We build machinery, with our own foundry and machining shop. Our polishing customers want a six-axis robot arm that holds brass faucet bodies against belt grinders, work that is now done by hand in sparks and wet dust.

1. Payload: 20 kg at the tool flange, gripper included, with its centre of mass up to 100 mm ahead of the flange and 100 mm off its axis.
2. Reach: 1,725 mm from the base axis to the wrist centre. Grinders stand in front and trays behind, so the base must make a full turn and the upper arm must swing from 140° forward to 90° backward of upright.
3. Speed: at least 170°/s on the three main axes and 320°/s on the wrist axes. Repeatability: ±0.1 mm.
4. Tool face: ISO 9409-1-63-4-M6. Supply a gripper for faucet bores of 20.1 to 20.6 mm, on 6 bar air. It must not drop the part if the air fails.
5. Each cell has four M24 floor anchors on a 480 × 380 mm rectangle. The arm's foot must stand 300 mm above the floor. Total mass: 360 kg at most, stand included.
6. Sealing IP65, at 0 to 45 °C. Sparks must not reach cables between base and wrist.
7. Supply: 200 V, 5.6 kW. The controller has its own cabinet and connects by two plug-in cables.
8. The arm must hold still without power. If the controller fails at full speed and load, the main axes must be caught without breaking a main casting.
9. It must know its position after standing unplugged, and take fresh grease with its covers on.
10. Volume: 900 a year. Works cost: 14,000 dollars without controller, with tooling written off over two years.

Two limits: we buy in heat treatment of light-alloy castings, and our harness bench can't heat-set coiled hoses.

# The design

**What the shoulder has to lift**

The worst static case is the arm stretched level. The payload's centre lies 195 mm ahead of the wrist centre and 100 mm off the axis, so its lever there is 219 mm. I split the reach into 150 mm from base axis to shoulder, 770 mm of upper arm and 805 mm of forearm, which adds up to 1,725 mm. With estimated masses of 35 kg for the upper arm, 32 kg for the elbow, 12 kg for the forearm with its wrist housing and 5 kg for the tilting body, the shoulder (J2) holds 9.81 × (35×0.4 + 32×0.8 + 12×1.37 + 5×1.6 + 20×1.79) = about 980 N m. The elbow (J3) holds about 320 N m by the same sum.

This decides the materials. Base and turret are ductile iron, because neither is lifted. The castings beyond the shoulder are aluminium A356, since iron is 2.7 times as heavy.

A parallel rod could drive the elbow from a motor in the turret. That takes a 5.6 kg motor off the elbow and saves 5.6 × 9.81 × 0.77 = 42 N m at the shoulder. But such a linkage locks near its dead centre, and I want the elbow to fold both ways through straight. The motor stays in the elbow.

**One arm beside the turret**

A forked upper arm would load the shoulder evenly, but it needs a second bearing and a second leg. I hang a single arm on one side. Its middle lies about 135 mm from the load's plane, so the 69 kg beyond the elbow joint twist it by 69 × 9.81 × 0.135 = 91 N m. A payload turned sideways adds 43. A closed box carries that easily. Openings in its outer side let us drive the joint screws and draw in cables.

At its waist the arm is 128 × 81 mm, with walls of about 29 mm front and back and 13 mm at the sides. Taken as a square-cornered box, its modulus is (81×128³ − 55×70³)/(6×128) = 197,000 mm³. The shoulder's peak of 2,900 N m then gives 15 N/mm², and somewhat more with the real rounded corners. The thick walls are there for stiffness.

Twenty-one M10 screws hold the arm to the reducer. At a cautious 40 kN each and friction of 0.15, they hold 0.15 × 40 × (15×56 + 6×33) = 6,200 N m. A 4 mm steel plate spreads their load on the aluminium.

**Cables through the joints**

An outside cable loop would be simpler, but it hangs in the sparks and gets in the way of a full turn. I run the harness inside. J1, J3 and J4 therefore have hollow reducers with the motor beside the axis, and a steel tube keeps the grease and the spinning gear off the cables.

A hollow unit at J2 would need another gear pair. I use a solid one with its motor on the axis, and lead the harness round it through a cast duct into the arm's outer side, on the joint axis. The price is a 120 mm lip seal.

The wires lie loose in a sleeve so that each twists by itself. J4 turns 270° either way over a free run of 670 mm, or about 400° a metre on average. Some stretches on the axes reach an estimated 600°, so the harness is a wearing part. It is one piece from base to wrist and is changed whole.

**Six drives**

- J1: a 2 kW motor, 22:82 gears and a 36.75 reducer give 137:1, with 690 N m lasting and 2,000 peak. With turret and rotor, the stretched arm has an inertia of about 170 kg m², so it reaches full speed in 170 × 3.3 / 2,000 = 0.28 s. The reducer's bearing is rated for 3,920 N m, against J2's peak of 2,900 plus about 150 from the shoulder's offset.
- J2: 3 kW at 145:1 gives 1,150 N m lasting against 980. At 205°/s the motor turns at 4,950 rpm, just under its 5,000.
- J3: 1.5 kW at 121:1, rated for 350 N m against 320. This is the tightest axis.
- J4, J5 and J6: one 400 W motor size, with loose leads instead of sockets at J6, at 75, 80 and 50:1. The drives are rated for 66, 63 and 33 N m. The payload asks 43, 43 and 20.

J1 and J3 share the same module 1.5 gears. At J1's peak the tooth force is 2,000/137/0.0165 = 885 N, which over 14 mm of face bends the pinion teeth at about 130 N/mm² before losses. Hardened 42CrMo4 takes that. Sharing the gears and the wrist motors keeps the part count, and so the cost, down.

**Motors at the wrist, not in the elbow**

Three wrist motors in the elbow would lighten the forearm, but they need nested shafts 800 mm long and bevel gears at the end. I put J5's motor across the wrist housing and J6's in the tilting body. These two 1.6 kg motors cost J3 about 22 N m and save all that gearing, which the cost aim favours.

In line with its reducer, the J5 motor would stand about 200 mm out from the wrist's middle. I set it 170 mm further back and drive by a 9 mm toothed belt, so that side ends at 118 mm. The J6 leads pass through a hollow trunnion and wind round its end like a clock spring, so they bend and don't twist.

**Catching a runaway**

A fixed stop has width, so it would bar a full turn at J1. The turret's lug instead pushes a slider along a closed track, up to 33 mm from its middle, before a buffer meets the end. The buffers on the three main axes are steel cups, replaced after a crash. I estimate that J1's cup folds 30 mm at 33 kN, or about 1,000 J. The turning mass brings 935 J and the motor's peak adds 2,000 × 0.03/0.199 = 300 J, so this cup is too weak and must be made thicker, since one long enough would bar the full turn on this track. J2's is thicker, because its arm has only some 12 mm before it meets the turret: 60 kN takes about 720 J, against an estimated 680 J that reach it while J3 slips and takes the rest. A margin of 6% between two estimates proves nothing yet: the energy must be worked out for the worst pose, with the motor's push and the arm's weight. Going forward, a lug as narrow as the backward stop needs would let the arm meet the floor at about 148°, some 8° before its buffer. The arm's lug is therefore cast 15° wider on that side. It meets the buffer at about 141°, and 12 mm of crushing at 135 mm radius, or 5°, stops the arm at about 146°.

At 210°/s J3's load brings ½ × (12×0.6² + 5×0.83² + 20×1.02²) × 3.67² = about 190 J, far more than a polyurethane pad of 5 cm³ can take. Rotor and gears add an estimated 80 J. Over 16 mm the motor's peak and the load's weight add (875 + 320) × 0.016/0.122 = 157 J, which makes about 430 J. J3's cups have the section of J1's and are 28 mm long. I estimate that they fold 16 mm at 33 kN, or about 530 J. That force bends the arm's cast lug, 46 × 25 mm at its root, at 33,000 × 14/4,790 = about 100 N/mm², which T6 castings take. The push passes 14 mm beside the middle of the stop block, so it also turns the block on its two M12 screws, which sit 24 mm apart. Even without friction, the nearer screw takes 14.7 kN along the block and 7.5 + 33×14/24 = 26.8 kN across it, together 30.5 kN. That is 30,500/84 = 363 N/mm² of shear, about half of what class 12.9 bears. The cups and their longer block cost J3 14° at each end and leave it −149° to 136°. A folded cup stops it at about −158°, short of the −159° past which J4 can't take every angle. All six motors have spring-closed brakes.

**The gripper**

A 50 mm cylinder with a 16 mm rod pulls 1,762 mm² × 0.6 N/mm² = 1,050 N. It draws a cone of 6° a side into a slit collet, which spreads to 20.7 mm. With friction of 0.15 that presses outward with about 4 kN. A check valve holds the pressure if the air fails. As we can't form coiled hose, the tool hoses run in a slack wrapped loop from the wrist to the gripper.

**Making 900 a year**

Die casting would give thinner walls, but it needs a costly steel die for each of fifteen aluminium shapes. Sand patterns suit this volume. They ask for draft, 2 mm of machining stock and 4 mm cover walls. Six load-bearing castings go out for T6 treatment before machining. The stand is a welded box of plate and hollow section, with its top ground after welding. Motors, reducers, bearings and seals are catalogue items.

**Assembly and service**

The J1 reducer goes on the base, the turret is lowered on and bolted from below, and a pan and plate close the underside. Shoulder, arm and elbow follow. The wrist is built on the bench. The harness goes in before the covers. J1 to J4 each have a grease nipple and a drain plug that are reached from outside. Pairs of 4 mm holes across each joint take a zeroing gauge. A battery board in the connector box keeps the turn counters alive.

**Check against the brief**

Whatever is missed here must be put right before release. The model still lacks grease nipples and drain plugs at J5 and J6.

1. Payload: met on static torque at every axis but J3. There the 9% to spare rests on estimated masses, so it isn't shown: the parts beyond the elbow must be weighed before release, and J3's drive enlarged if they come out heavier. Any mass added to the wrist eats into that 9%.
2. Reach: met, 1,725 mm. Base ±180°; upper arm 105° back and 140° forward: met for each axis alone. The controller bars some J6 angles with J5 beyond ±135°.
3. Speed: met, 190°/s at the slowest main axis and 360°/s at the slowest wrist axis. Repeatability: to be tested. J1's gear backlash alone is 0.12/61.5/36.75 × 1,725 = 0.09 mm at full reach.
4. Tool face: met, with four M6 on a 63 mm circle, a 40 mm recess and a 6 mm pin hole. Bore range: met by the collet's spread from 20 to 20.7 mm. Holding without air: to be tested.
5. Anchors and 300 mm height: met, with 26 mm holes on 480 × 380 mm and a stand 300 mm high. Mass: met, 325 kg.
6. IP65 and temperature: to be tested. Cables from base to wrist are enclosed: met.
7. Voltage and two cables: met. Power: to be tested on the real cycle, since the motors' ratings add up to 7.7 kW.
8. Brakes: fitted, holding to be tested. Buffers: missed at J1 by about 235 J, and not shown at J2; to be drop tested on all three main axes once J1's cups are changed. A J2 crash puts about 60 kN × 0.135 m = 8 kN m through the J1 bearing, about twice its rating, so that bearing must be inspected afterwards. Whether it survives at all is open: the supplier must state its limit for a single shock, or a larger unit is needed. The wrist axes have software limits only.
9. Position memory: a cell keeps the turn counters, but for how long has to be worked out from the encoders' standby current. Greasing with the covers on: met at J1 to J4, missed at J5 and J6, which have no grease ports and must be opened. Each needs a nipple and a drain plug reached from outside; the grease's way through the bought reducers has to be settled with their suppliers.
10. Volume: open until the foundry and machining hours for 900 a year are added up. Cost: not costed, which must be done before release, with tooling spread over 1,800 arms. Sand patterns, shared gears, one wrist motor size and catalogue drives serve it.

Two more things remain open. Reducer mating sizes need checking against the suppliers' drawings. The first castings need X-raying for voids, above all the base, turret cover, wrist housing and wrist cover.

design.py (build123d, millimetres) builds the pieces and their assembly, and ends with product, the parts list, where each made piece names the folder of its shop programs. Its other words: bodies: what moves as one, the first standing still; joins: how the copies of a body hold; joints: a tree, each at 0 in the pose drawn; flexible: thin and springy; stops: copies that meet at the end of a range; couples: gears, screws, belts and cables; followers: pushed along until they touch; order: each copy with the way it comes from, and how far; show: about six seconds of the product at work; stands: false if it is held, hung or bolted down; mounted: what a wall, door or bench holds; pushed: stays until it is moved on; in_place: wound, tied or threaded where it sits; limbs: a latch, tab or flap that bends as part of its piece; yearly: how many are made in a year; spec: the ratings, loads, sizes and flows of such a product; drives: what moves each axis; tools: tool points with their payload; unit: two parts of one bought reducer or screw; harnesses: wires and cables with their ends, holds and runs, cut to length; tolerances: datums, sizes and fits that matter, by piece. Part 1 of 5:

FILE: design.py
"""Six-axis industrial robot arm: 20 kg payload, 1725 mm reach, with a mandrel gripper for faucet bodies."""

import math
from bisect import bisect
from functools import cache
from itertools import accumulate
from typing import NamedTuple

from build123d import *


# ---------------------------------------------------------------- kinds of sizes

THREAD = {3: (0.5, 3.4, 5.5, 2.5, 6.5), 4: (0.7, 4.5, 7, 3, 8), 5: (0.8, 5.5, 8.5, 4, 9.5), 6: (1, 6.6, 10, 5, 11), 8: (1.25, 9, 13, 6, 14),
          10: (1.5, 11, 16, 8, 17.5), 12: (1.75, 13.5, 18, 10, 20), 16: (2, 18, 24, 14, 34)}  # pitch, clearance hole, head, key, counterbore


def sign(way):
    return 1 if way[0] == "+" else -1


def point(axis, level, at=(0, 0)):
    """The point at a level along an axis; at gives the other two coordinates in order."""
    k = "XYZ".index(axis)
    return Vector(*at[:k], level, *at[k:])


def polar(r, angle, at=(0, 0)):
    return at[0] + r * math.cos(math.radians(angle)), at[1] + r * math.sin(math.radians(angle))


def ring(circle, count, start=0, at=(0, 0)):
    return [polar(circle / 2, start + 360 * k / count, at) for k in range(count)]


def grid(us, vs):
    return [(u, v) for u in us for v in vs]


def oblong(u0, u1, v0, v1, r):
    return [(u1 - r, v0 + r, r), (u1 - r, v1 - r, r), (u0 + r, v1 - r, r), (u0 + r, v0 + r, r)]


def sector(angle, half, inner, outer, at=(0, 0), r=4):
    """An outline whose flanks point at a centre."""
    return [(*polar(out, angle + s * (half - math.degrees(math.asin(r / out))), at), r) for out, s in ((inner + r, -1), (outer - r, -1), (outer - r, 1), (inner + r, 1))]


def radial(axis, level, r, angle, at=(0, 0)):
    """A place on a round face about an axis, with its z outward."""
    return Location(Plane(point(axis, level, polar(r, angle, at)), point(axis, 1), point(axis, 0, polar(1, angle))))


class Screws(NamedTuple):
    """Like screws with their heads toward way: the thread starts at level face, the heads bear at level seat."""
    d: int
    length: int
    way: str
    face: float
    seat: float
    spots: list
    kind: str = "ISO4762"
    through: float = 0  # thickness of a wall that is tapped right through
    more: float = 0  # thread beyond what the screw needs, where some of the holes run out

    @property
    def tap_depth(self):
        return self.through or math.ceil(self.length - sign(self.way) * (self.seat - self.face) + 2 * THREAD[self.d][0]) + self.more

    @property
    def drill_depth(self):
        return self.through or math.ceil(self.tap_depth + 2 * THREAD[self.d][0])


class Motor(NamedTuple):
    """A servo motor: flange face at z = 0, shaft toward +z, sockets toward +x."""
    square: float
    flange: float
    pilot: tuple  # diameter, height
    holes: tuple  # circle, screw
    shaft: tuple  # diameter, shoulder, tip
    key: tuple  # width, height, length
    lengths: tuple  # to the back of stator, brake and encoder
    rounds: tuple  # diameters of rotor, brake and encoder
    leads: bool = False


class Reducer(NamedTuple):
    """Steps (diameter, from, to): case and output along the link's axis, the input from the motor's face toward way."""
    way: str
    motor_face: float
    at: tuple
    case: list  # pilot, flange, body
    output: list  # carrier, main bearing, flexspline
    input: list  # hub, bearing, spigot
    bore: float = 0
    cup: tuple = ()  # inside of a flexspline into which the wave generator is put on its shaft


# ---------------------------------------------------------------- axes
# Each link has its own frame: x forward along the link, y to the robot's left, z up.
SHOULDER_X, SHOULDER_Z, ARM_L, FOREARM_L, FLANGE_L = 150, 465, 770, 805, 95
SHOULDER, ARM_END, WRIST_C = (SHOULDER_X, SHOULDER_Z), (ARM_L, 0), (FOREARM_L, 0)
POSE = {"J1": -15, "J2": 68, "J3": -107, "J4": 100, "J5": -98, "J6": 0}
RANGE = {"J1": (-180, 180), "J2": (-105, 140), "J3": (-149, 136), "J4": (-270, 270), "J5": (-145, 145), "J6": (-360, 360)}

PEDESTAL_H, FLANGE_TURN = 300, 180  # the tool flange is turned on its reducer
BASE = Pos(0, 0, PEDESTAL_H) * Rot(0, 0, 180)
TURRET = BASE * Rot(0, 0, POSE["J1"])
ARM = TURRET * Pos(SHOULDER_X, 0, SHOULDER_Z) * Rot(0, POSE["J2"] - 90, 0)
ELBOW = ARM * Pos(ARM_L, 0, 0) * Rot(0, -POSE["J3"], 0)
FOREARM = ELBOW * Rot(POSE["J4"], 0, 0)
WRIST = FOREARM * Pos(FOREARM_L, 0, 0) * Rot(0, -POSE["J5"], 0)
HAND = WRIST * Rot(POSE["J6"] + FLANGE_TURN, 0, 0)

# ---------------------------------------------------------------- general
# An outline is a band round circles (u, v, radius), anticlockwise; a negative radius is a hollow.
STOCK, DRAFT, COVER_WALL, COVER_EAR = 2, 1.5, 4, 6
FIT, LEAD_IN, PRESS, TIGHT = 0.04, 0.5, 0.06, 0.02  # pilots are FIT under their seats; pressed tubes are PRESS over, ground pins and rings TIGHT
GASKET, GAP = 1, 0.8  # as cut, as squeezed
FOAM, FOAM_GAP = 4, 2.8  # closed-cell gasket: as cut, as squeezed
THIN_FOAM, PIP_H = 1.5, 1  # the same under covers that solid rubber would bend; a pip round each screw sets its squeeze
TAB_T, TAB_PITCH, TAB_FOOT, TAB_TONGUE, TAB_L, TAB_BEND, TAB_H = 3, 16, (16, 28), 12, 55, 14, 34  # cable brackets
TIE_SLOT, TIE_SLOTS = (5.5, 3), (8, 18)  # size, and distances from the tongue's end
LONG_TAB_H, LONG_TAB_NECK = 128, 26  # the long bracket is as wide as its foot, up to the neck for the tie
CORD, CORD_GROOVE, CORD_LEAD, CORD_STRETCH = 2, (1.6, 2.7), (1, 30), 0.015  # O-rings; groove depth and width; a bore's lead-in, a side and in degrees
DOWEL, DOWEL_DEPTH, DIAMOND = (6, 16), 9, (0.4, 0.75)  # half diagonals of a diamond pin's flats, in diameters


def tab_screws(way, face, at, angle, through=0):
    """The two screws of a cable bracket whose tongue points along angle."""
    return Screws(4, 8, way, face, face + sign(way) * TAB_T, ring(TAB_PITCH, 2, angle + 90, at), through=through)


def cover_screws(d, way, face, ears, more=0):
    return Screws(d, 16, way, face, face + sign(way) * (GAP + COVER_EAR), [e[:2] for e in ears], more=more)


# ---------------------------------------------------------------- drives
J1_MOTOR = Motor(100, 12, (95, 3), (115, 8), (16, 12, 35), (5, 5, 18), (102, 134, 158), (58, 86, 64))
J2_MOTOR = Motor(130, 12, (110, 5), (145, 8), (24, 12, 55), (8, 7, 32), (112, 146, 170), (78, 110, 64))
J3_MOTOR = J1_MOTOR._replace(lengths=(88, 120, 144))
WRIST_MOTOR = Motor(60, 7, (50, 3), (70, 4), (14, 7, 25), (5, 5, 14), (66, 94, 112), (32, 56, 46))
J6_MOTOR = WRIST_MOTOR._replace(leads=True)
SOCKET_H = 10

# Outer sizes and bolt circles are near those of catalogue units, and are to be checked against the supplier's drawings
J1 = Reducer("-Z", 222, (0, 0), [(199, 105, 143), (256, 143, 165)], [(183, 101, 174), (191, 112, 158)], [(76, 42, 92), (82, 62, 82), (56, 38, 42)], 52)
J2 = Reducer("+Y", 20, SHOULDER, [(186, 43, 65), (221, 65, 87), (186, 87, 104)], [(166, 45, 112), (174, 60, 98)], [(40, 12, 80), (46, 62, 74)])
J3 = Reducer("+Y", 24, (0, 0), [(160, 73, 86), (190, 86, 104), (160, 104, 120)], [(140, 74, 128), (148, 86, 114)], [(76, 42, 84), (82, 60, 76), (56, 38, 42)], 52)
J4 = Reducer("+X", 168, (0, 0), [(118, 203.5, 209), (142, 209, 225)], [(110, 205, 240), (115, 212, 222)], [(52, 32, 60), (58, 44, 54), (36, 29, 32)], 32)
J5 = Reducer("+Y", 70, WRIST_C, [(86, 41.5, 76), (107, 76, 86), (67 - FIT, 86, 88)], [(73, 40, 60), (78, 46, 56), (63, 60, 86)],
             [(26, 2, 18), (61, 6.5, 15.5), (14, 18, 20)], cup=(61.1, 56, 88))  # mating sizes of CSF-25-80-2UH
J6 = Reducer("+X", 32, (0, 0), [(60, 47, 52), (88, 52, 60), (70, 60, 79)], [(62, 64, 83), (66, 68, 76), (48, 51, 64)], [(28, 7, 25.5), (46, 19.5, 27.5)], cup=(46.1, 47, 67))

BIG_MODULE, BIG_TEETH, SMALL_MODULE, SMALL_TEETH, BACKLASH = 1.5, (22, 82), 1, (44, 66), 0.06
BIG_CENTRES, SMALL_CENTRES = BIG_MODULE * sum(BIG_TEETH) / 2, SMALL_MODULE * sum(SMALL_TEETH) / 2
BIG_PINION_Z, BIG_GEAR_Z, SMALL_PINION_Z, SMALL_GEAR_Z = (26, 43), (28, 42), (21, 33), (22, 32)  # teeth, from the motor's face
HUB_D, END_BORE, END_GAP, END_WASHER, END_SCREW_L, KEY_RISE = 28, 22, 0.5, (18, 5.5, 2), 12, 2.3
BIG_GEAR_SCREWS = Screws(4, 16, "-Z", BIG_GEAR_Z[1], 32.5, ring(66, 6))
SMALL_GEAR_SCREWS = Screws(3, 12, "-Z", SMALL_GEAR_Z[1], 25.5, ring(45, 6))
PULLEY_TEETH, PULLEY_D, PULLEY_FLANGE, GROOVE_D, GROOVE_DEPTH = 32, 49.79, 56, 3.2, 2.2  # HTD 5M
BELT_CENTRES, BELT_Z, BELT_T, TILT_PULLEY_BORE = 170, (23.5, 32.5), 1.7, 34
MOTOR_PULLEY_Z, TILT_PULLEY_Z = (21, 23, 33), (38.5, 33, 23)  # flange, teeth from, teeth to
# The tilt pulley reaches over the double row bearing in the input cover, which takes the belt's pull and the wave generator's thrust
INPUT_BEARING, INPUT_BEARING_Z, INPUT_SHOULDER = (10, 15, 26, 12), J5.input[2][2], 22  # 3000
INPUT_SEAT = INPUT_BEARING[2] - 0.01  # the middle of M7
INPUT_COVER, INPUT_RECESS = [(107, 16, 19), (80, 19, 22), (32, 22, 35)], (67, 16, 18.5)  # rim, web, boss
INPUT_CLIP, CLIP_GROOVE, CLIP_GAP, CLIP_Z = (27.2, 21.6, 1.2), 1.3, 6, INPUT_BEARING_Z + INPUT_BEARING[3]  # DIN 472
INPUT_SHAFT = [(INPUT_BEARING[0], J5.input[0][1] + END_GAP, CLIP_Z), (14, CLIP_Z, 36), (46, 36, TILT_PULLEY_Z[0])]  # journal, shoulder, head
INPUT_KEY, INPUT_KEY_Z, INPUT_KEY_DEPTHS, INPUT_WASHER = (3, 3, 12), 9.5, (1.8, 1.4), (15, 4.3, 1.25)  # DIN 6885: depths in shaft and hub
INPUT_SCREW = Screws(4, 10, "-Z", INPUT_SHAFT[0][1], J5.input[0][1] - INPUT_WASHER[2], [(0, 0)])
TILT_PULLEY_SCREWS = Screws(3, 8, "+Z", *INPUT_SHAFT[2][1:], ring(39.5, 4))
J1_TUBE, J3_TUBE, J4_TUBE = (50, 42, 2, 24, 147), (50, 42, 0, 24, 104), (30, 24, 0, 16, 72)  # outside, bore, start, collar, back of the seal
J3_TUBE_FLANGE, J3_TUBE_CIRCLE, J3_TUBE_CORD = (72, 21, J3_TUBE[3]), 62, 12  # its aluminium seat grows more than the tube, which is therefore screwed and has an O-ring
TUBE_COLLAR, SEAL_RIM, SEAL_W = (4, 3), 12, 7
TUBE_NOSE, SEAL_LEAD, MOUTH_R = 3, (0.035, 4.5), 1.8  # past the seal; DIN 3760 lead-in, in diameters a side, and its length; rounding where the harness leaves
PINION_ROOM, GEAR_ROOM = (39, 44.5), 130
J3_MOTOR_ANGLE = -62
J1_AT, J3_AT, J4_AT, J5_AT = (0, -BIG_CENTRES), polar(BIG_CENTRES, J3_MOTOR_ANGLE), (0, SMALL_CENTRES), (FOREARM_L - BELT_CENTRES, 0)


def motor_screws(motor, length, way, face, at, turn=0, through=0):
    return Screws(motor.holes[1], length, way, face, face + sign(way) * motor.flange, ring(motor.holes[0], 4, 45 + turn, at), through=through)


# ---------------------------------------------------------------- base
ANCHOR, FOOT_H, BASE_R, BASE_FACE_D, BASE_H = 138, 20, 128, 259, J1.case[1][1]
FOOT = [(ANCHOR, -ANCHOR, 24), (352, 0, -200), (ANCHOR, ANCHOR, 24), (0, 352, -200), (-ANCHOR, ANCHOR, 21), (-ANCHOR, -ANCHOR, 21), (0, -352, -200)]
BASE_FLARE = [(16, 146, 110, 18), (45, 138, 92, 28), (75, 133, 70, 44), (110, 130, 50, 62), (BASE_H + STOCK, BASE_R, 35, 79)]  # z, drum radius, toe centre, toe radius
BOX_FRONT, BOX_REAR, BOX_HALF, BOX_BOTTOM, BOX_TOP = -160, -256, 110, 2, 179
CREST_TOP, CREST_HALF = 191, 80  # of the rear wall; the box lid straddles it
BASE_BACK = [(10, -50), (105, -62), (122, -98), (134, -114), (150, -124), (CREST_TOP, -134)]  # z, front edge
J1_FLOOR, J1_INLET_Z = J1.case[0][1] - 2, 95
PAN_Z, PAN_D, PAN_T, PAN_PILOT, PAN_BORE = 86, 214, 10, (187, 4), 56  # the pan closes the grease room under the reducer
BASE_ROOM = [(110, PAN_Z - STOCK), *((PAN_PILOT[0] / 2 - STOCK, z) for z in (PAN_Z - STOCK, J1_FLOOR + STOCK)), (J1.case[0][0] / 2 - STOCK, J1_FLOOR + STOCK)]  # radius, z
TUNNEL = oblong(-66, 66, 30, 82, 16)
BOTTOM_D, BOTTOM_RECESS, BOTTOM_T = 252, 10, 5
TOP_PLATE, TOP_T = oblong(-262, 196, -180, 180, 10), 24.5  # ground from 25
COLUMN, COLUMN_X = (400, 300, 8, 16), -56  # long, wide, wall, corner
FLOOR_PLATE, FLOOR_T, FLOOR_HOLE = oblong(COLUMN_X - 280, COLUMN_X + 280, -230, 230, 40), 20, 26
PIN_HOLE, PIN_HOLES, JACK_HOLES = 8, grid((-104, 104), (-145, 145)), ring(238, 4, 45)  # locate the foot; push the reducer out of its seat
FOOT_PIN, FOOT_PINS = (PIN_HOLE, 24), PIN_HOLES[::3]
ANCHOR_SEAT, ANCHOR_WASHER = 18, (30, 17, 3)
ANCHOR_SCREWS = Screws(16, 45, "+Z", 0, ANCHOR_SEAT + ANCHOR_WASHER[2], grid((-ANCHOR, ANCHOR), (-ANCHOR, ANCHOR)), through=TOP_T)
BOTTOM_SCREWS = Screws(5, 12, "-Z", BOTTOM_RECESS, BOTTOM_RECESS - GAP - BOTTOM_T, ring(236, 12), "ISO7380")
PAN_SCREWS = Screws(5, 20, "-Z", PAN_Z, PAN_Z - GAP - PAN_T, ring(201, 8, 22.5))
J1_CASE_SCREWS = Screws(10, 30, "+Z", BASE_H, 154, ring(233, 16, 11.25))
J1_OUTPUT_SCREWS = Screws(12, 80, "-Z", J1.output[0][2], 114, [polar(80, a + b) for a in (-30, 90, 210) for b in (-26, 0, 26)])

BOX_EDGE, BOX_WALL, BOX_FLOOR = oblong(-BOX_HALF, BOX_HALF, BOX_BOTTOM, BOX_TOP, 8), 12, -170
BOX_ROOM = oblong(BOX_WALL - BOX_HALF, BOX_HALF - BOX_WALL, BOX_BOTTOM + BOX_WALL, BOX_TOP - BOX_WALL, 12)
BOX_SCREWS = Screws(8, 25, "-X", BOX_FRONT, BOX_FLOOR, grid((-80, 80), (40, 150)))
BOX_DOWELS = grid((-98, 98), (95,))  # they set the box's top to the seats of the lid
BASE_TAB = (-78, 62)  # its tongue reaches into the tunnel
BASE_TAB_SCREWS = tab_screws("-X", BOX_FLOOR - STOCK, BASE_TAB, 0, BOX_FRONT - GAP - BOX_FLOOR + STOCK)
PLATE_T = 4
PLATE_X = BOX_REAR - GAP - PLATE_T
PLATE_SCREWS = Screws(5, 12, "-X", BOX_REAR, PLATE_X, grid((-103.5, 103.5), (20, 85, 150)) + grid((-60, 0, 60), (8.5, 172.5)), "ISO7380")
# The lid carries the J1 stop; its ears are let into the base's rear wall and screwed to it, so that the box takes no blow
LID, LID_WINDOW, LID_T, LID_FRONT, LID_RELIEF = oblong(-255, -132, -BOX_HALF, BOX_HALF, 6), oblong(-240, -177, -82, 82, 12), 25, -166, 324
LID_NOTCH = oblong(LID_FRONT, -100, -CREST_HALF - 0.1, CREST_HALF + 0.1, 6)
LID_UNDER, LID_TOP = BOX_TOP + GAP, BOX_TOP + GAP + LID_T
LID_APRON, APRON_Z = oblong(-190, -118, -123, 123, 11), LID_TOP - 5  # the turret's lug passes over it
LID_GASKET, LID_STEP = oblong(BOX_REAR + 1, LID_FRONT, -96, 96, 6), oblong(-268, LID_FRONT + 2, -123, 123, 11)  # the step under the lid takes the foam
LID_EAR_SCREWS = Screws(12, 30, "+Z", LID_UNDER, APRON_Z - 12, grid((-146,), (-96, 96)))
STOP_SIZE, STOP_MITRE, STOP_PITCH, STOP_SEAT = (80, 25, 20), 27, 24, 8  # the mitre sets a buffer square to what strikes it
STOP_SCREW = (12, 25)
# A buffer is a steel cup that bears its drive's peak. In a crash those of J1 and J3 fold up; J2's is thicker, and is upset in the short way before the arm would meet the turret
BUFFER, J2_BUFFER, J3_BUFFER, BUFFER_FLOOR = (18, 14, 49), (18, 13, 46), (18, 14, 28), 3  # outside, bore, length
BUFFER_SCREW = Screws(6, 12, "+Z", 0, BUFFER_FLOOR, [(0, 0)])
SLIDER_X, SLIDER_HALF, SLIDER_PLAY, TRACK, TRACK_DRAIN = -199, 18, 0.4, (26, 200, 20), 6  # width, length and depth of its track in the lid
SLIDER_NOSE, TRACK_FLOOR = (-205, -161, 8, 217), LID_TOP - TRACK[2]  # rear, front, half width, top
SLIDER_RELIEFS = [oblong(-195, -150, *sorted((side * SLIDER_NOSE[2], side * (SLIDER_HALF + 8))), 6) for side in (1, -1)]  # the lug's tip passes here
SLIDER_TRAVEL, SLIDER_BUFFER = TRACK[1] / 2 - SLIDER_HALF - BUFFER[2], (SLIDER_X, TRACK_FLOOR + 11)
SLIDER_THREADS = [BUFFER_SCREW._replace(way=way, face=sign(way) * SLIDER_HALF, seat=sign(way) * (SLIDER_HALF + BUFFER_FLOOR), spots=[SLIDER_BUFFER]) for way in ("+Y", "-Y")]
DRAIN_AT = (SLIDER_X, TRACK_FLOOR + TRACK_DRAIN / 2 + 0.1)
KEEPER, KEEPER_T = oblong(-236, -206, -100, 100, 4), 6
KEEPER_SCREWS = Screws(8, 16, "+Z", LID_TOP, LID_TOP + KEEPER_T, grid((-221,), range(-88, 89, 44)), "ISO7380")
SOCKETS, SOCKET_FLANGE_T, SOCKET_BACK = [(45, 82), (-35, 82)], 4, 12  # motor and signal connectors: heavy-duty size 16B
SOCKET_WINDOW, SOCKET_HOLES, HOOD = oblong(-17.5, 17.5, -41, 41, 3), grid((-16, 16), (-51.5, 51.5)), oblong(-21.5, 21.5, -46.5, 46.5, 5)
HOOD_Z, GLAND_AT, GLAND_TOP = (29, 100), (0, 8), 134
SOCKET_SCREWS = Screws(4, 8, "-X", PLATE_X, PLATE_X - SOCKET_FLANGE_T, [(y + u, z + v) for y, z in SOCKETS for u, v in SOCKET_HOLES], through=PLATE_T)
INLET_SEAL, INLET_HOLE = (18, 12.7, 1.5), 12.3
AIR_INLETS = Screws(12, 14, "-X", BOX_REAR - GAP, PLATE_X - INLET_SEAL[2], [(84, 64), (84, 30)], "union")
EARTH_WASHER, LUG_T = (10, 5.3, 0.6), 1
EARTH_SCREW = Screws(5, 8, "+X", PLATE_X + PLATE_T, PLATE_X + PLATE_T + EARTH_WASHER[2] + LUG_T, [(80, 152)], through=PLATE_T)
EARTH_BAR, EARTH_BAR_AT, EARTH_WAYS, EARTH_PITCH = (12, 82, 8), (79, 95), 9, 6.5  # on a bare seat of the box
EARTH_BAR_SCREWS = Screws(5, 16, "-X", BOX_FLOOR, BOX_FLOOR - EARTH_BAR[2], ring(70, 2, 90, EARTH_BAR_AT), through=BOX_FRONT - GAP - BOX_FLOOR)
EARTH_SEAT = [(*at, 11) for at in EARTH_BAR_SCREWS.spots]
BOARD_SIZE, BOARD_T, BOARD_AT, BOARD_HOLES, SPACER_H = (124, 68), 1.6, (0, 128), grid((-57, 0, 57), (-29, 29)), 8
CELL_X, CELL_Y, CELL_PEGS = -54, 14.5, [(2.75, 6), (49.25, -6)]  # holder for an AA cell
BOARD_SPOTS, BOARD_X = [(BOARD_AT[0] + u, BOARD_AT[1] + v) for u, v in BOARD_HOLES], BOX_FLOOR - STOCK - SPACER_H
SPACERS = Screws(3, 6, "-X", BOX_FLOOR - STOCK, BOX_FLOOR - STOCK, BOARD_SPOTS, "spacer")
BOARD_SCREWS = Screws(3, 6, "-X", BOARD_X, BOARD_X - BOARD_T, BOARD_SPOTS)

# ---------------------------------------------------------------- turret
DRUM_R, DRUM_Z, FLOOR_Z, NECK_R, NECK_Z, HUB_R, HUB_Y, TURRET_WALL = 155, 203, 218, 106, 169, 115, J2.case[1][1], 18
TURRET_EDGE = [(208, -155, 155), (262, -155, 155), (310, -153, 178), (350, -146, 215), (372, -130, 235), (387, -98, 247), (398, -54, 253), (418, -8, 260), (445, 24, 264),
               (SHOULDER_Z, SHOULDER_X - HUB_R, SHOULDER_X + HUB_R), (SHOULDER_Z + HUB_R, SHOULDER_X - HUB_R, SHOULDER_X + HUB_R)]  # z, rear, front
TURRET_LEFT = [(157, 2), (157, 2), (155, 2), (150, 2.1), (142, 2.1), (130, 2.2), (122, 2.2), (118, 2.4), (120, 2.8), (124, 3.2), (124, 3.2)]  # depth, fullness
TURRET_RIGHT = [(156, 2), (156, 2), (158, 2.1), (160, 2.4), (160, 2.6), (160, 2.7), (160, 2.7), (161, 2.5), (164, 2.4), (165, 2.4), (165, 2.4)]
SWING = [(-60, 159, -200), (-10, 297, -58), (20, 290, -58), (190, 150, 33), (400, 150, 20), (400, 700, 20), (-200, 700, 20), (-200, 400, 56)]  # the upper arm's room
SWING_FLOOR = [(-66, 190, -200), (-14, 330, -58), (23, 299, -58), (203, 152, 33), *SWING[4:7], (-200, 424, 56)]
LUG_R, LUG_HALF = 187, 20
SIDE_BOSS, SIDE_Y, SIDE_RIM = [(-54, 314, 46), (24, 309, 46)], 160, 18
SIDE_THROUGH = 48  # two of the duct's screw holes go through, and hold the casting on the machine
J1_PAD = oblong(-54, 54, -132, -26, 14)
J2_RECESS, J2_FLOOR = 176, 41
TURRET_EARS = [(-147, 245, 180), (-137, 348, 160), (-52, 391, 108), (*polar(107, 175, SHOULDER), 175), (*polar(107, 100, SHOULDER), 100), (*polar(107, -12, SHOULDER), -12), (190, 334, -42), (147, 245, 0)]  # x, z, outward
TURRET_COVER_SCREWS = cover_screws(5, "-Y", 0, TURRET_EARS)
STRIP_T, STRIP_GAP, TURRET_FLAT = 6, 4, -158.5
J1_MOTOR_SCREWS = motor_screws(J1_MOTOR, 25, "+Z", J1.motor_face, J1_AT)
J2_MOTOR_SCREWS = motor_screws(J2_MOTOR, 25, "-Y", J2.motor_face, SHOULDER, through=J2_FLOOR - J2.motor_face)
J2_CASE_SCREWS = Screws(8, 35, "+Y", HUB_Y, J2.case[1][2], ring(204, 16, 11.25, SHOULDER))
CLAMP_PLATE, CLAMP_Y = (132, 38, 4), 127  # spreads the screws' preload on the casting
J2_OUTPUT_SCREWS = Screws(10, 35, "+Y", J2.output[0][2], CLAMP_Y + CLAMP_PLATE[2], ring(112, 15, 12) + ring(66, 6))
J1_VENTS = Screws(6, 6, "+Z", FLOOR_Z, FLOOR_Z, [(-59, -13), (59, -13)], "ISO7380", FLOOR_Z - J1.motor_face + J1_TUBE[3])  # let the air out at the first filling
TURRET_RIB, TURRET_TAB = (33, 51, 360), (42, 340)  # x from, x to, top
TURRET_TAB_SCREWS = tab_screws("-Y", 0, TURRET_TAB, 180)
J2_STOP_R, J2_SPARE_STOPS, J3_STOP_R, J3_STOP = 135, (68, 204), 123, 6.5  # the spare seats take blocks that shorten the range
J2_STRIKER_ANGLE = 12.5
J2_STOP = J2_STRIKER_ANGLE + 270 - sum(RANGE["J2"]) / 2
J2_STOP_AT = polar(J2_STOP_R, J2_STOP, SHOULDER)
BUFFER_BLOCK, BUFFER_OFFSET = (100, 35), (-4, 1)  # length and mitre; a buffer's place on an end, outward and upward
STOP_DOWEL, STOP_DOWELS = (10, 24), grid((-29, 29), (-3,))  # the round one bears 60 kN in shear, and a diamond pin clocks the block
J2_STOP_DOWELS = [polar(along, J2_STOP + 90, polar(out, J2_STOP, J2_STOP_AT)) for along, out in STOP_DOWELS]
STOP_BOSS_R = 13
J2_STOP_SEAT = [(*p, STOP_BOSS_R) for p in ring(80, 2, J2_STOP - 90, J2_STOP_AT)]


def stop_screws(face, r, angles, at=(0, 0)):
    return Screws(*STOP_SCREW, "+Y", face, face + STOP_SEAT, [p for a in angles for p in ring(STOP_PITCH, 2, a + 90, polar(r, a, at))])


J2_STOP_SCREWS, J2_SPARE_HOLES = stop_screws(HUB_Y, J2_STOP_R, [J2_STOP], SHOULDER), stop_screws(HUB_Y, J2_STOP_R, J2_SPARE_STOPS, SHOULDER)

# ---------------------------------------------------------------- shoulder duct
DUCT = [(158, 462, 80), (-24, 474, -98), (56, 326, 60), (82, 352, 86)]
DUCT_CREST = [(162, 476, 42), (-24, 474, -130), (50, 320, 30), (82, 352, 60)]
DUCT_BACK, DUCT_TAIL, DUCT_FACE, DUCT_TOP = 186, 188, 194, 240
DUCT_INLET, DUCT_INLET_D, DUCT_OUTLET_D = (25, 312), 46, 116
DUCT_SEAL, SLEEVE_BORE, SLEEVE_END, SLEEVE_LEAD, SLEEVE_PRESS = (120, 140, SEAL_W), 108, 171, (2.75, 5), 0.09  # the arm's lip seal runs on a sleeve in the duct
DUCT_DOWELS = [polar(37, a, SIDE_BOSS[k]) for k, a in ((0, 173), (1, 15))]
DUCT_SCREWS = Screws(6, 30, "+Y", SIDE_Y, 180, [polar(37, a, SIDE_BOSS[k]) for k, a in ((0, 100), (0, 250), (1, 45), (1, -15))])
DUCT_EARS = [(198, 522, 56), (109, 515, 133), (74, 436, 158), (20, 364, 134), (36, 278, -112), (180, 361, -32)]
DUCT_COVER_SCREWS = cover_screws(5, "+Y", DUCT_FACE, DUCT_EARS, 1)._replace(length=14)
DUCT_TAB, DUCT_TAB_ANGLE = (106, 350), 140
DUCT_TAB_SCREWS = tab_screws("+Y", DUCT_FACE, DUCT_TAB, DUCT_TAB_ANGLE, DUCT_FACE - DUCT_BACK)

# ---------------------------------------------------------------- upper arm
ARM_MID, ARM_FACE, ARM_FULL = 134, 177, 4.5
ARM_WALL, ARM_CHORD = 13, 16  # the front and back walls carry the bending, and are ARM_CHORD thicker
ARM_ROWS = [(-123, -123, 123, 86), (0, -123, 123, 86), (60, -120, 108, 86), (120, -117, 77, 88), (190, -115, 38, 92), (260, -113, 19, 95), (340, -110, 18, 96), (420, -106, 24, 96),
            (500, -102, 35, 96), (600, -99, 56, 94), (690, -101, 87, 92), (ARM_L, -106, 106, 92), (ARM_L + 106, -106, 106, 92)]  # x, front edge, back edge, inner face
SHOULDER_SKIRT, ELBOW_SKIRT = (241, 228, 68, 106), (208, 196, 88, 122)  # outside, inside, rim, floor
SHOULDER_RING, SHOULDER_OPENING, ELBOW_OPENING = (156, 183), 134, 136
HATCH_Y, HATCH_T = 178.5, 2
HATCH_PIP, HATCH_LAND = 9, HATCH_Y - PIP_H
HATCH = [(202, -74, 14), (212, -15, 14), (134, 14, 14), (117, -66, 14)]
HATCH_OPENING = [(188, -58, 12), (193, -23, 12), (146, -5, 12), (137, -54, 12)]
HATCH_SCREWS = Screws(5, 12, "+Y", HATCH_Y, HATCH_Y + HATCH_T, [c[:2] for c in HATCH], "ISO7380")
ARM_PADS = [[(251, -30), (244, -62)], [(605, -4), (603, -46)]]  # tapped for the user's hose clamps
ARM_PAD_HOLES = Screws(6, 7, "+Y", HATCH_Y, HATCH_Y, [p for pad in ARM_PADS for p in pad])
ARM_TAB, ARM_TAB_Y = (168, -48), 126
ARM_TAB_SCREWS = tab_screws("+Y", ARM_TAB_Y, ARM_TAB, 90)
ARM_EARTH_SCREW = Screws(5, 10, "+Y", ARM_TAB_Y, ARM_TAB_Y + EARTH_WASHER[2] + LUG_T, [polar(26, 180, ARM_TAB)])  # on the bracket's bare seat
ARM_TAB_SEAT = [(*p, 10) for p in (ARM_EARTH_SCREW.spots[0], ARM_TAB_SCREWS.spots[1])]
J2_STRIKERS, J2_STRIKER_Y = [sector(J2_STRIKER_ANGLE + a, 10, 114, 148) for a in (-7.5, 7.5)], 68  # one wide lug, which stops the arm short of the floor
HUB_LUG, HUB_LUG_Y = sector(148, 8, 116, 148), 88
J3_STRIKER, J3_STRIKER_ROOT, J3_STRIKER_Y = sector(180, 5.2, 109, 138, ARM_END), sector(180, 5.7, 103, 158, ARM_END), (71, 104)
CAP_R, CAP_CREST_R, CAP_TOP = 88, 52, 210
CAP_EARS = [(*polar(CAP_R - 9, a), a) for a in (60, 150, 240, 330)]
CAP_SCREWS = cover_screws(5, "+Y", HATCH_Y, [(ARM_L + u, v) for u, v, _ in CAP_EARS])
J3_OUTPUT_SCREWS = Screws(8, 25, "+Y", J3.output[0][2], 142, ring(116, 12, 15, ARM_END))

# ---------------------------------------------------------------- elbow
ELBOW_EDGE = [(0, 0, 102), (*J3_AT, 82), (118, -84, 34), (122, 75, 30)]
ELBOW_LEFT = [(0, 0, 76), (*J3_AT, 60), (114, -68, 18), (116, 48, 16)]
ELBOW_RIGHT = [(8, -14, 44), (*J3_AT, 40), (98, -62, 14), (98, 30, 14)]
ELBOW_TOP, ELBOW_JOINT, ELBOW_FLOOR, ELBOW_FACE, ELBOW_HUB, ELBOW_HUB_D, ELBOW_WALL = -134, -74, 34, 63, J3.case[1][1], 200, 9
J3_FLOOR, J3_STOP_Y, PINION_WALL = 72, 68, 7
ELBOW_PAD = [(-34, 26, 30), *[(*polar(50, J3_MOTOR_ANGLE + a, J3_AT), 17) for a in (-45, 45)], (18, 38, 22)]
ELBOW_EARS = [(*polar(92, 120), 120), (*polar(92, 200), 200), (64, -134, -72), (136, -99, -40), (136, 89, 45), (50, 93, 90)]
ELBOW_BOSS_R, ELBOW_BOSS_L = 7, 24  # bosses of the cover screws
ELBOW_COVER_SCREWS = cover_screws(5, "-Y", ELBOW_JOINT, ELBOW_EARS)
J3_MOTOR_SCREWS = motor_screws(J3_MOTOR, 25, "-Y", J3.motor_face, J3_AT, J3_MOTOR_ANGLE)
J3_CASE_SCREWS = Screws(6, 30, "+Y", ELBOW_HUB, J3.case[1][2], ring(176, 12, J3_MOTOR_ANGLE + 15))
J3_TUBE_SCREWS = Screws(4, 10, "+Y", *(J3.motor_face + z for z in J3_TUBE_FLANGE[1:]), ring(J3_TUBE_CIRCLE, 4, J3_MOTOR_ANGLE + 45), "ISO7380")
J3_STOP_SCREWS = stop_screws(J3_STOP_Y, J3_STOP_R, [J3_STOP])
J3_STOP_SEAT = [(*p, STOP_BOSS_R + 3) for p in ring(80, 2, J3_STOP + 90, polar(J3_STOP_R, J3_STOP))]
ELBOW_TAB = (-38, 0)
ELBOW_TAB_SCREWS = tab_screws("-Y", J3.motor_face, ELBOW_TAB, 0)
EYE_BOLT, EYE_TURN = Screws(12, 20, "-X", -106, -106, [(0, 0)], through=24), 40
NOSE = [(0, -20, 68), (58, -68, 12), (0, 0, 74), (45, 73, 12), (25, 79, 19), (0, 55, 45), (-25, 79, 19), (-45, 73, 12), (0, 0, 74), (-58, -68, 12)]
NOSE_ROOT = [(y, z, r - (2.5 if 4 <= k <= 6 else 11)) for k, (y, z, r) in enumerate(NOSE)]  # it keeps its height over the J4 motor's window
NOSE_X, CASE_X = J4.motor_face, J4.case[1][1]
NOSE_WINDOWS = [oblong(-35, 35, -50, 89, 10), oblong(-48, 0, 42, 66, 8)]
NOSE_SCREWS = Screws(8, 35, "+X", NOSE_X, 189, [NOSE[k][:2] for k in (1, 3, 7, 9)])
NOSE_DOWEL_ANGLE = 19
NOSE_DOWELS = ring(122, 2, NOSE_DOWEL_ANGLE)
J4_MOTOR_SCREWS = motor_screws(WRIST_MOTOR, 16, "-X", NOSE_X, J4_AT)
J4_CASE_SCREWS = Screws(5, 20, "+X", CASE_X, 219.5, [polar(65, a + b) for a in (0, 180) for b in (-60, -30, 0, 30, 60)])
J4_OUTPUT_SCREWS = Screws(5, 40, "-X", J4.output[0][2], 210.5, ring(98, 12, 15))
J4_FLOOR, J4_GEAR_ROOM, J4_PINION_FLOOR = 203, 72, 202

# ---------------------------------------------------------------- forearm and wrist
TUBE_R, TUBE_BORE, TUBE_X, FLARE_R, FLARE_X = 50, 84, (236, 440), 59, (246, 272)
WRIST_PILOT, WRIST_BORE = (58, 4), 48
WRIST_SCREWS = Screws(6, 25, "-X", TUBE_X[1], 426, ring(70, 8, 22.5))
WRIST_DOWEL = (0, 37)
WRIST_R, WRIST_DRAFT, FORK_Y, FORK_R, RIGHT_Y, WRIST_TOP = 60, 1.1, 52, 117, -66, -85
LEFT_Y, BELT_TOP = 92, 118  # the side of reducer and belt stands further out than the other, to take the catalogue unit
FORK_RELIEF = (170, 27)  # length and half width of the tool's way at the ends of J5
WRIST_EDGE = [(478, -28, 28), (*WRIST_C, WRIST_R), (478, 28, 28)]
WRIST_RIM = [(u, v, r - 1.5) for u, v, r in WRIST_EDGE]
WRIST_CREST = [(488, -24, 14), (*WRIST_C, 42), (488, 24, 14)]
BELT_CREST = [(502, -14, 14), (*WRIST_C, 32), (502, 14, 14)]
WRIST_WINDOW, CHEEK_FLOOR = oblong(464, 676, -46, 46, 16), 62
CHEEK_POCKET = [(746, -38, 8), (*WRIST_C, -61), (746, 38, 8), (652, 33, 12), (652, -33, 12)]
WRIST_EARS = [(470 + 68 * k, s * z, s * (90 if k else 118)) for k, z in enumerate((44, 46.5, 47.5, 48.5, 49.5)) for s in (1, -1)]
LEFT_COVER_SCREWS, RIGHT_COVER_SCREWS = cover_screws(4, "+Y", LEFT_Y, WRIST_EARS, 1), cover_screws(4, "-Y", RIGHT_Y, WRIST_EARS, 1)
WRIST_PIP = 7
SLIDE_T, SLIDE_SIZE, SLIDE_LUGS, SLIDE_TRAVEL, SLIDE_TONGUE = 5, 66, (38, 94), 4, 14  # J5 motor plate
LEG_X, LEG_W, LEG_BEND, LEG_END, LEG_HOLES = 530, 16, -15.5, -14, (6, 14)  # its leg holds the harness on the axis of J4; size and pitch of the holes for the tie
SLIDE_POCKET = oblong(J5_AT[0] - 22, J5_AT[0] + 22, -48, 48, 7.5)
SLIDE_SCREWS = Screws(4, 12, "+Y", J5.motor_face, J5.motor_face + SLIDE_T, grid((J5_AT[0] - 10, J5_AT[0] + 10), (-39.5, 39.5)))
SLIDE_BOSSES = [oblong(J5_AT[0] - 18, J5_AT[0] + 18, *span, 7.5) for span in ((32, 62), (-62, -32))]
J5_MOTOR_SCREWS = motor_screws(WRIST_MOTOR, 12, "-Y", J5.motor_face, J5_AT, through=SLIDE_T)
J5_CASE_SCREWS = Screws(5, 25, "+Y", J5.case[1][1], J5.motor_face + INPUT_COVER[0][2], ring(96, 8, 0, WRIST_C))
J5_OUTPUT_SCREWS = Screws(8, 16, "-Y", J5.output[0][1], 35, ring(42, 8), "ISO7380", 12)  # put in from the rear, and driven through the seat of the trunnion
J5_ROOM, J5_SPIGOT = 88, (20, 2.5)  # the tilting body reaches round the reducer's case, and is centred in its output
TRUNNION = [(58, -44, -40), (78, -44, -47), (45, -47, -68)]  # pilot, flange, journal; no shoulder: the bearing finds its own place
TRUNNION_BORE, TRUNNION_LEAD, BEARING, BEARING_Y, BEARING_SHOULDER = 32, 3, (45, 49, 58, 7), -64, 54  # 6809
DRUM, DRUM_END, DRUM_ARC, DRUM_TIE = (42, 36), -79, (-100, 250), (135, -70.5, 3)  # the J6 leads wind on the trunnion's end; angle, level and size of the hole for their tie
J5_SEAL = (BEARING[0], BEARING[2], 5)
TRUNNION_SCREWS = Screws(4, 10, "-Y", *TRUNNION[1][1:], ring(68, 4, 45), through=8)
HOLDER = [(102, RIGHT_Y, -59), (80, -59, -FORK_Y)]  # flange, and pilot: the trunnion goes in through its seat
HOLDER_SCREWS = Screws(4, 10, "-Y", HOLDER[1][1], -62, ring(89, 4, 45, WRIST_C), through=HOLDER[1][2] - HOLDER[1][1])
AIR_OUTLET = Screws(12, 12, "+Z", 55, 55, [(520, 0), (494, 0)], "union", 9.5)
MOUNT_SIZE, MOUNT_SLOT, MOUNT_REACH = (12, 24, 5), (5.5, 1.5, 3.5), 11  # tie mounts: slot width, from, to; from the screw to the bridge
COVER_MOUNT_SCREW = Screws(4, 8, "-Y", WRIST_TOP, WRIST_TOP - MOUNT_SLOT[1], [(742, 6)], through=8)
HOUSING_MOUNT_SCREW = Screws(4, 8, "+Z", 56, 56 + MOUNT_SLOT[1], [(J5_AT[0], -20)])
LEAD_MOUNT_SCREW = Screws(4, 8, "-Y", RIGHT_Y, RIGHT_Y - MOUNT_SLOT[1], [(708, -17)])
MOUNT_SEAT = (30, polar(MOUNT_REACH / 2, -90, HOUSING_MOUNT_SCREW.spots[0]))

TILT_R, TILT_Y, TILT_REAR, TILT_NOSE = 50, 50, -52, J6.case[1][1]
TILT_EDGE = [(0, 0, TILT_R), (-50, 42, 5), (-50, -42, 5)]
TILT_ROOM, J6_SEAT, J6_FLOOR = oblong(-36, 32, -35, 35, 8), oblong(-31, 31, -31, 31, 9.5), 46
TAIL, TAIL_CREST, TAIL_TOP = oblong(-43, 43, -46, 46, 12), oblong(-30, 30, -30, 30, 12), -89
TAIL_EARS = [(y, s * 40.5, s * 90) for y in (-20, 20) for s in (1, -1)]
TAIL_SCREWS = cover_screws(4, "-X", TILT_REAR, TAIL_EARS)
J6_MOTOR_SCREWS = motor_screws(J6_MOTOR, 16, "-X", J6.motor_face, (0, 0))
J6_CASE_SCREWS = Screws(4, 16, "+X", TILT_NOSE, J6.case[1][2], ring(79, 8, 22.5))
FLANGE_D, FLANGE_BACK, FLANGE_CIRCLE, FLANGE_RECESS = 80, 81, 63, (40, 6)  # ISO 9409-1-63-4-M6
FLANGE_SCREWS = Screws(4, 16, "+X", J6.output[0][2], 90.5, ring(52, 8, 22.5))
FLANGE_DOWEL_ANGLE = 45
FLANGE_DOWEL = polar(FLANGE_CIRCLE / 2, FLANGE_DOWEL_ANGLE)

# ---------------------------------------------------------------- gripper
ADAPTER_X, BEAM_HALF, BEAM_ROOT, BEAM_TIP = 107, 23, 24, (-14, 9)
TOOL_SCREWS = Screws(6, 16, "+X", FLANGE_L, 100.5, ring(FLANGE_CIRCLE, 4), through=FLANGE_L - FLANGE_BACK)
BEAM_SCREWS = Screws(8, 25, "-X", ADAPTER_X, 99, [(0, -10), (0, 10)])
BEAM_DOWELS = ring(31, 2)
HEAD_AT, HEAD_ANGLE, HEAD_Z, HEAD_HALF, HEAD_X = (350, 25), 42, (-18, 10), 32, 300  # the beam widens to the head at HEAD_X
HEAD = Pos(HEAD_AT[0], 0, HEAD_AT[1]) * Rot(0, 90 + HEAD_ANGLE, 0)  # z runs along the stem
VALVE_AT, VALVE_ANGLE, VALVE_SIZE, VALVE_PORTS = (182, -18), -30, (50, 50, 20), 14
VALVE_SCREWS = Screws(5, 30, "+Y", BEAM_HALF, BEAM_HALF + VALVE_SIZE[2], [polar(25, VALVE_ANGLE + a, VALVE_AT) for a in (45, 135)])
BEAM_MOUNT_SCREW = Screws(4, 8, "+Y", BEAM_HALF, BEAM_HALF + MOUNT_SLOT[1], [(244, -2)])
CYLINDER_SIZE, CYLINDER_BORE, CYLINDER_PORTS, PISTON_Z, PISTON_ROD = (64, 45), 50, (-26, -55), (-46, -34), (16, -13)  # rod: diameter, end
STROKE = (-3.5, 1.5)  # from where the cone touches the jaws: drawn in, it spreads them to 20.7, for bores of 20.1 to 20.6
CYLINDER_SCREWS = Screws(6, 55, "-Z", HEAD_Z[0], HEAD_Z[0] - CYLINDER_SIZE[1], grid((-25, 25), (-25, 25)))
STEM = [(16, -9, 6), (13, 6, 10), (24, 10, 22), (18, 22, 110)]
STEM_BORE, STEM_FLATS, COLLET_SEAT, ROD_ROOM = 8.5, 21, (13, 13), (18, -10.5)
COLLET_D, COLLET_Z, COLLET_BORE, SLIT = 20, (STEM[-1][2], 164), 14, (1, 42)
COLLET_SHOULDER, COLLET_LEAF = (28, 114), (16.4, 122, 150)  # the faucet is drawn against the shoulder; the jaws spring in their thin leaves
CONE_D, CONE_Z, ROD_Z = (13, 16.8), (150, 168), (-24, 168)

# ---------------------------------------------------------------- grease ports and zero marks
# Grease goes in at one end of a gearbox and comes out at the other, with all covers on: piece, its link, place, drilled depth.
PORT_D, PORT_PITCH, PORT_TAPPED, NIPPLE_L, PLUG_L = 8, 1, 11, 5.5, 8
PORT_DRILL = PORT_D - PORT_PITCH
J2_WAY, J3_WAY = (74, 120), (62, 135)  # radius of the grease hole and of the pin in the reducer's output; level of the arm's cross hole
INLETS = [("Base", BASE, radial("Z", J1_INLET_Z, 131.5, 0), 40), ("Turret", TURRET, radial("Y", 32, 114, -10, SHOULDER), 60),
          ("Elbow housing", ELBOW, radial("Y", 57, 99.1, 180), 36), ("Gear case", ELBOW, radial("X", 186, 99.4, 90), 22)]
OUTLETS = [("Turret", TURRET, radial("Z", 186, NECK_R, -90), 14), ("Upper arm", ARM, radial("Y", J2_WAY[1], 123, -90), 123 - J2_WAY[0]),
           ("Upper arm", ARM, radial("Y", J3_WAY[1], 106, -90, ARM_END), 106 - J3_WAY[0]), ("Gear case", ELBOW, radial("X", 194, 87, -90), 53)]
# A pair of reamed holes across each joint takes the two pins of the zeroing gauge when that axis stands at zero.
MARK_D, MARK_DEPTH = 4, 6

MARKS = [(piece, radial(axis, level, r, angle, *at)) for piece, axis, level, r, angle, *at in (
    ("Base", "Z", 134, 129, -112.5), ("Turret", "Z", 180, NECK_R, -112.5),
    ("Turret", "Y", 56, 111, -22.5, SHOULDER), ("Upper arm", "Y", 78, 119.5, -112.5),
    ("Upper arm", "Y", 98, 103.5, -92, ARM_END), ("Elbow housing", "Y", 78, 99, -92),
    ("Gear case", "X", 201, 99, 90), ("Forearm", "X", 244, FLARE_R, 90),
    ("Wrist housing", "Y", -56, 59, 90, WRIST_C), ("Tilting body", "Y", -43, 49, 90),
    ("Tilting body", "X", 48, 44.5, 135), ("Tool flange", "X", 88, FLANGE_D / 2, 135 - FLANGE_TURN))]

# ---------------------------------------------------------------- features


def plane(axis, level):
    """The sketch plane square to an axis; its u and v are the other two axes in order."""
    return {"X": Plane.YZ.offset(level), "Y": Plane.XZ.offset(-level), "Z": Plane.XY.offset(level)}[axis]


def band(circles, grow=0):
    """The closed outline of arcs and tangents round circles."""
    circles = [(Vector(u, v), r + grow) for u, v, r in circles]
    if len(circles) == 1:
        return Wire.make_circle(circles[0][1], Plane(circles[0][0]))
    normals = []
    for (a, r), (b, s) in zip(circles, circles[1:] + circles[:1]):
        way, lean = (b - a).normalized(), (r - s) / (b - a).length
        normals.append(way * lean + Vector(way.Y, -way.X) * math.sqrt(1 - lean * lean))
    edges = []
    for k, (centre, r) in enumerate(circles):
        before, after, (on, s) = normals[k - 1], normals[k], circles[(k + 1) % len(circles)]
        edges.append(Edge.make_tangent_arc(centre + before * r, Vector(-before.Y, before.X), centre + after * r))
        edges.append(Edge.make_line(centre + after * r, on + after * s))
    return Wire(edges)


def lofted(axis, sections, ruled=False):
    """A solid through sections (level, circles) or (level, circles, grow)."""
    return Solid.make_loft([plane(axis, level) * band(*rest) for level, *rest in sections], ruled)


def prism(axis, circles, a, b, grow=0, draft=0):
    """An outline extruded from level a to level b; with draft it narrows toward b."""
    if draft:
        return lofted(axis, [(a, circles, grow), (b, circles, grow - abs(b - a) * math.tan(math.radians(draft)))], True)
    return Solid.extrude(plane(axis, a) * Face(band(circles, grow)), point(axis, b - a))


def block(x0, x1, y0, y1, z0, z1):
    return Solid.make_box(x1 - x0, y1 - y0, z1 - z0, Plane((x0, y0, z0)))


def turned(axis, profile, at=(0, 0)):
    """A closed profile (radius, level) revolved about an axis."""
    face = Face(Wire.make_polygon([point(axis, level, (at[0] + r, at[1])) for r, level in profile]))
    return Solid.revolve(face, 360, Axis(point(axis, 0, at), point(axis, 1)))


def disc(axis, d, a, b, at=(0, 0), draft=0):
    return turned(axis, [(0, a), (d / 2, a), (d / 2 - abs(b - a) * math.tan(math.radians(draft)), b), (0, b)], at)


def between(foot, crest, lean):
    return [tuple(p + (q - p) * lean for p, q in zip(low, high)) for low, high in zip(foot, crest)]


def dome(axis, foot, crest, a, b, wall=0):
    """A pillow from the outline foot at level a to the flat crest at level b; with wall, the room inside it."""
    out, sections = math.copysign(1, b - a), []
    a, b = a - out * bool(wall), b - out * wall
    for turn in map(math.radians, range(0, 91, 15)):
        rise, lean = 0.92 * math.sin(turn) + 0.08 * (1 - math.cos(turn)), 0.88 * (1 - math.cos(turn)) + 0.12 * math.sin(turn)
        sections.append((a + (b - a) * rise, between(foot, crest, lean), -wall * (1 - 0.7 * lean)))
    return lofted(axis, sections)


def section(x, y0, y1, z0, z1, n, mid, slope, side):
    """The outline across X at x: y0 to y1 wide at height mid, z0 to z1 high; n is 2 for an ellipse, 6 nearly square."""
    y, half, edges = (y0 + y1) / 2, (y1 - y0) / 2, []
    for high in (z1 - mid, z0 - mid):
        lean = min(slope * abs(high), 0.6 * half)
        turns = [k * math.pi / 400 for k in range(401)]
        rise = [abs(math.sin(t)) ** (2 / n) if 0 < k < 400 else 0 for k, t in enumerate(turns)]
        fine = [(y + (half - lean * r) * math.copysign(abs(math.cos(t)) ** (2 / n), math.cos(t)), mid + high * r) for t, r in zip(turns, rise)]
        run = [0, *accumulate(math.dist(a, b) for a, b in zip(fine, fine[1:]))]
        spots = [(bisect(run, s := run[-1] * k / 12) - 1, s) for k in range(1, 12)]
        points = [fine[0], *([p + (q - p) * (s - run[i]) / (run[i + 1] - run[i]) for p, q in zip(fine[i], fine[i + 1])] for i, s in spots), fine[-1]]
        ways = [Vector(0, -lean, way * high).normalized() * (run[-1] / 12) for way in (1, -1)]
        edges.append(Edge.make_spline([Vector(x, *p) for p in points], ways, parameters=list(range(13)), scale=False))
    return Wire([edges[side < 0], Edge.make_line((x, y0, mid), (x, y1, mid))] if side else edges)


def barrel(row, depth):
    """Rows that close an end as a round hub about Z."""
    x, y0, y1, z0, z1, n, mid = row
    y, out = (y0 + y1) / 2, []
    for f in (0.06, 0.12, 0.2, 0.3, 0.4, 0.5, 0.6, 0.7, 0.8, 0.87, 0.93, 0.97, 0.99):
        fz = (1 - (1 - f * f) ** (n / 2)) ** (1 / n)
        out.append((x + depth * (1 - math.sqrt(1 - f * f)), y + (y0 - y) * f, y + (y1 - y) * f, mid + (z0 - mid) * fz, mid + (z1 - mid) * fz, n - (n - 2) * (1 - f * f) / 2, mid))
    return out


def even(rows, count):
    """Rows at even steps, on curves that pass through the given ones and never overshoot them."""
    steps = [math.hypot(b[0] - a[0], max(abs(v - u) for u, v in zip(a[1:5], b[1:5]))) for a, b in zip(rows, rows[1:])]
    rates = [[(v - u) / h for u, v in zip(a, b)] for a, b, h in zip(rows, rows[1:], steps)]
    slopes = [rates[0], *([2 * p * q / (p + q) if p * q > 0 else 0 for p, q in zip(a, b)] for a, b in zip(rates, rates[1:])), rates[-1]]
    out = []
    for i in range(count):
        s, k = i * sum(steps) / (count - 1), 0
        while k < len(steps) - 1 and s > steps[k]:
            s, k = s - steps[k], k + 1
        t, h = s / steps[k], steps[k]
        out.append([(1 + 2 * t) * (1 - t) ** 2 * a + t * (1 - t) ** 2 * h * p + t * t * (3 - 2 * t) * b + t * t * (t - 1) * h * q for a, b, p, q in zip(rows[k], rows[k + 1], slopes[k], slopes[k + 1])])
    return out
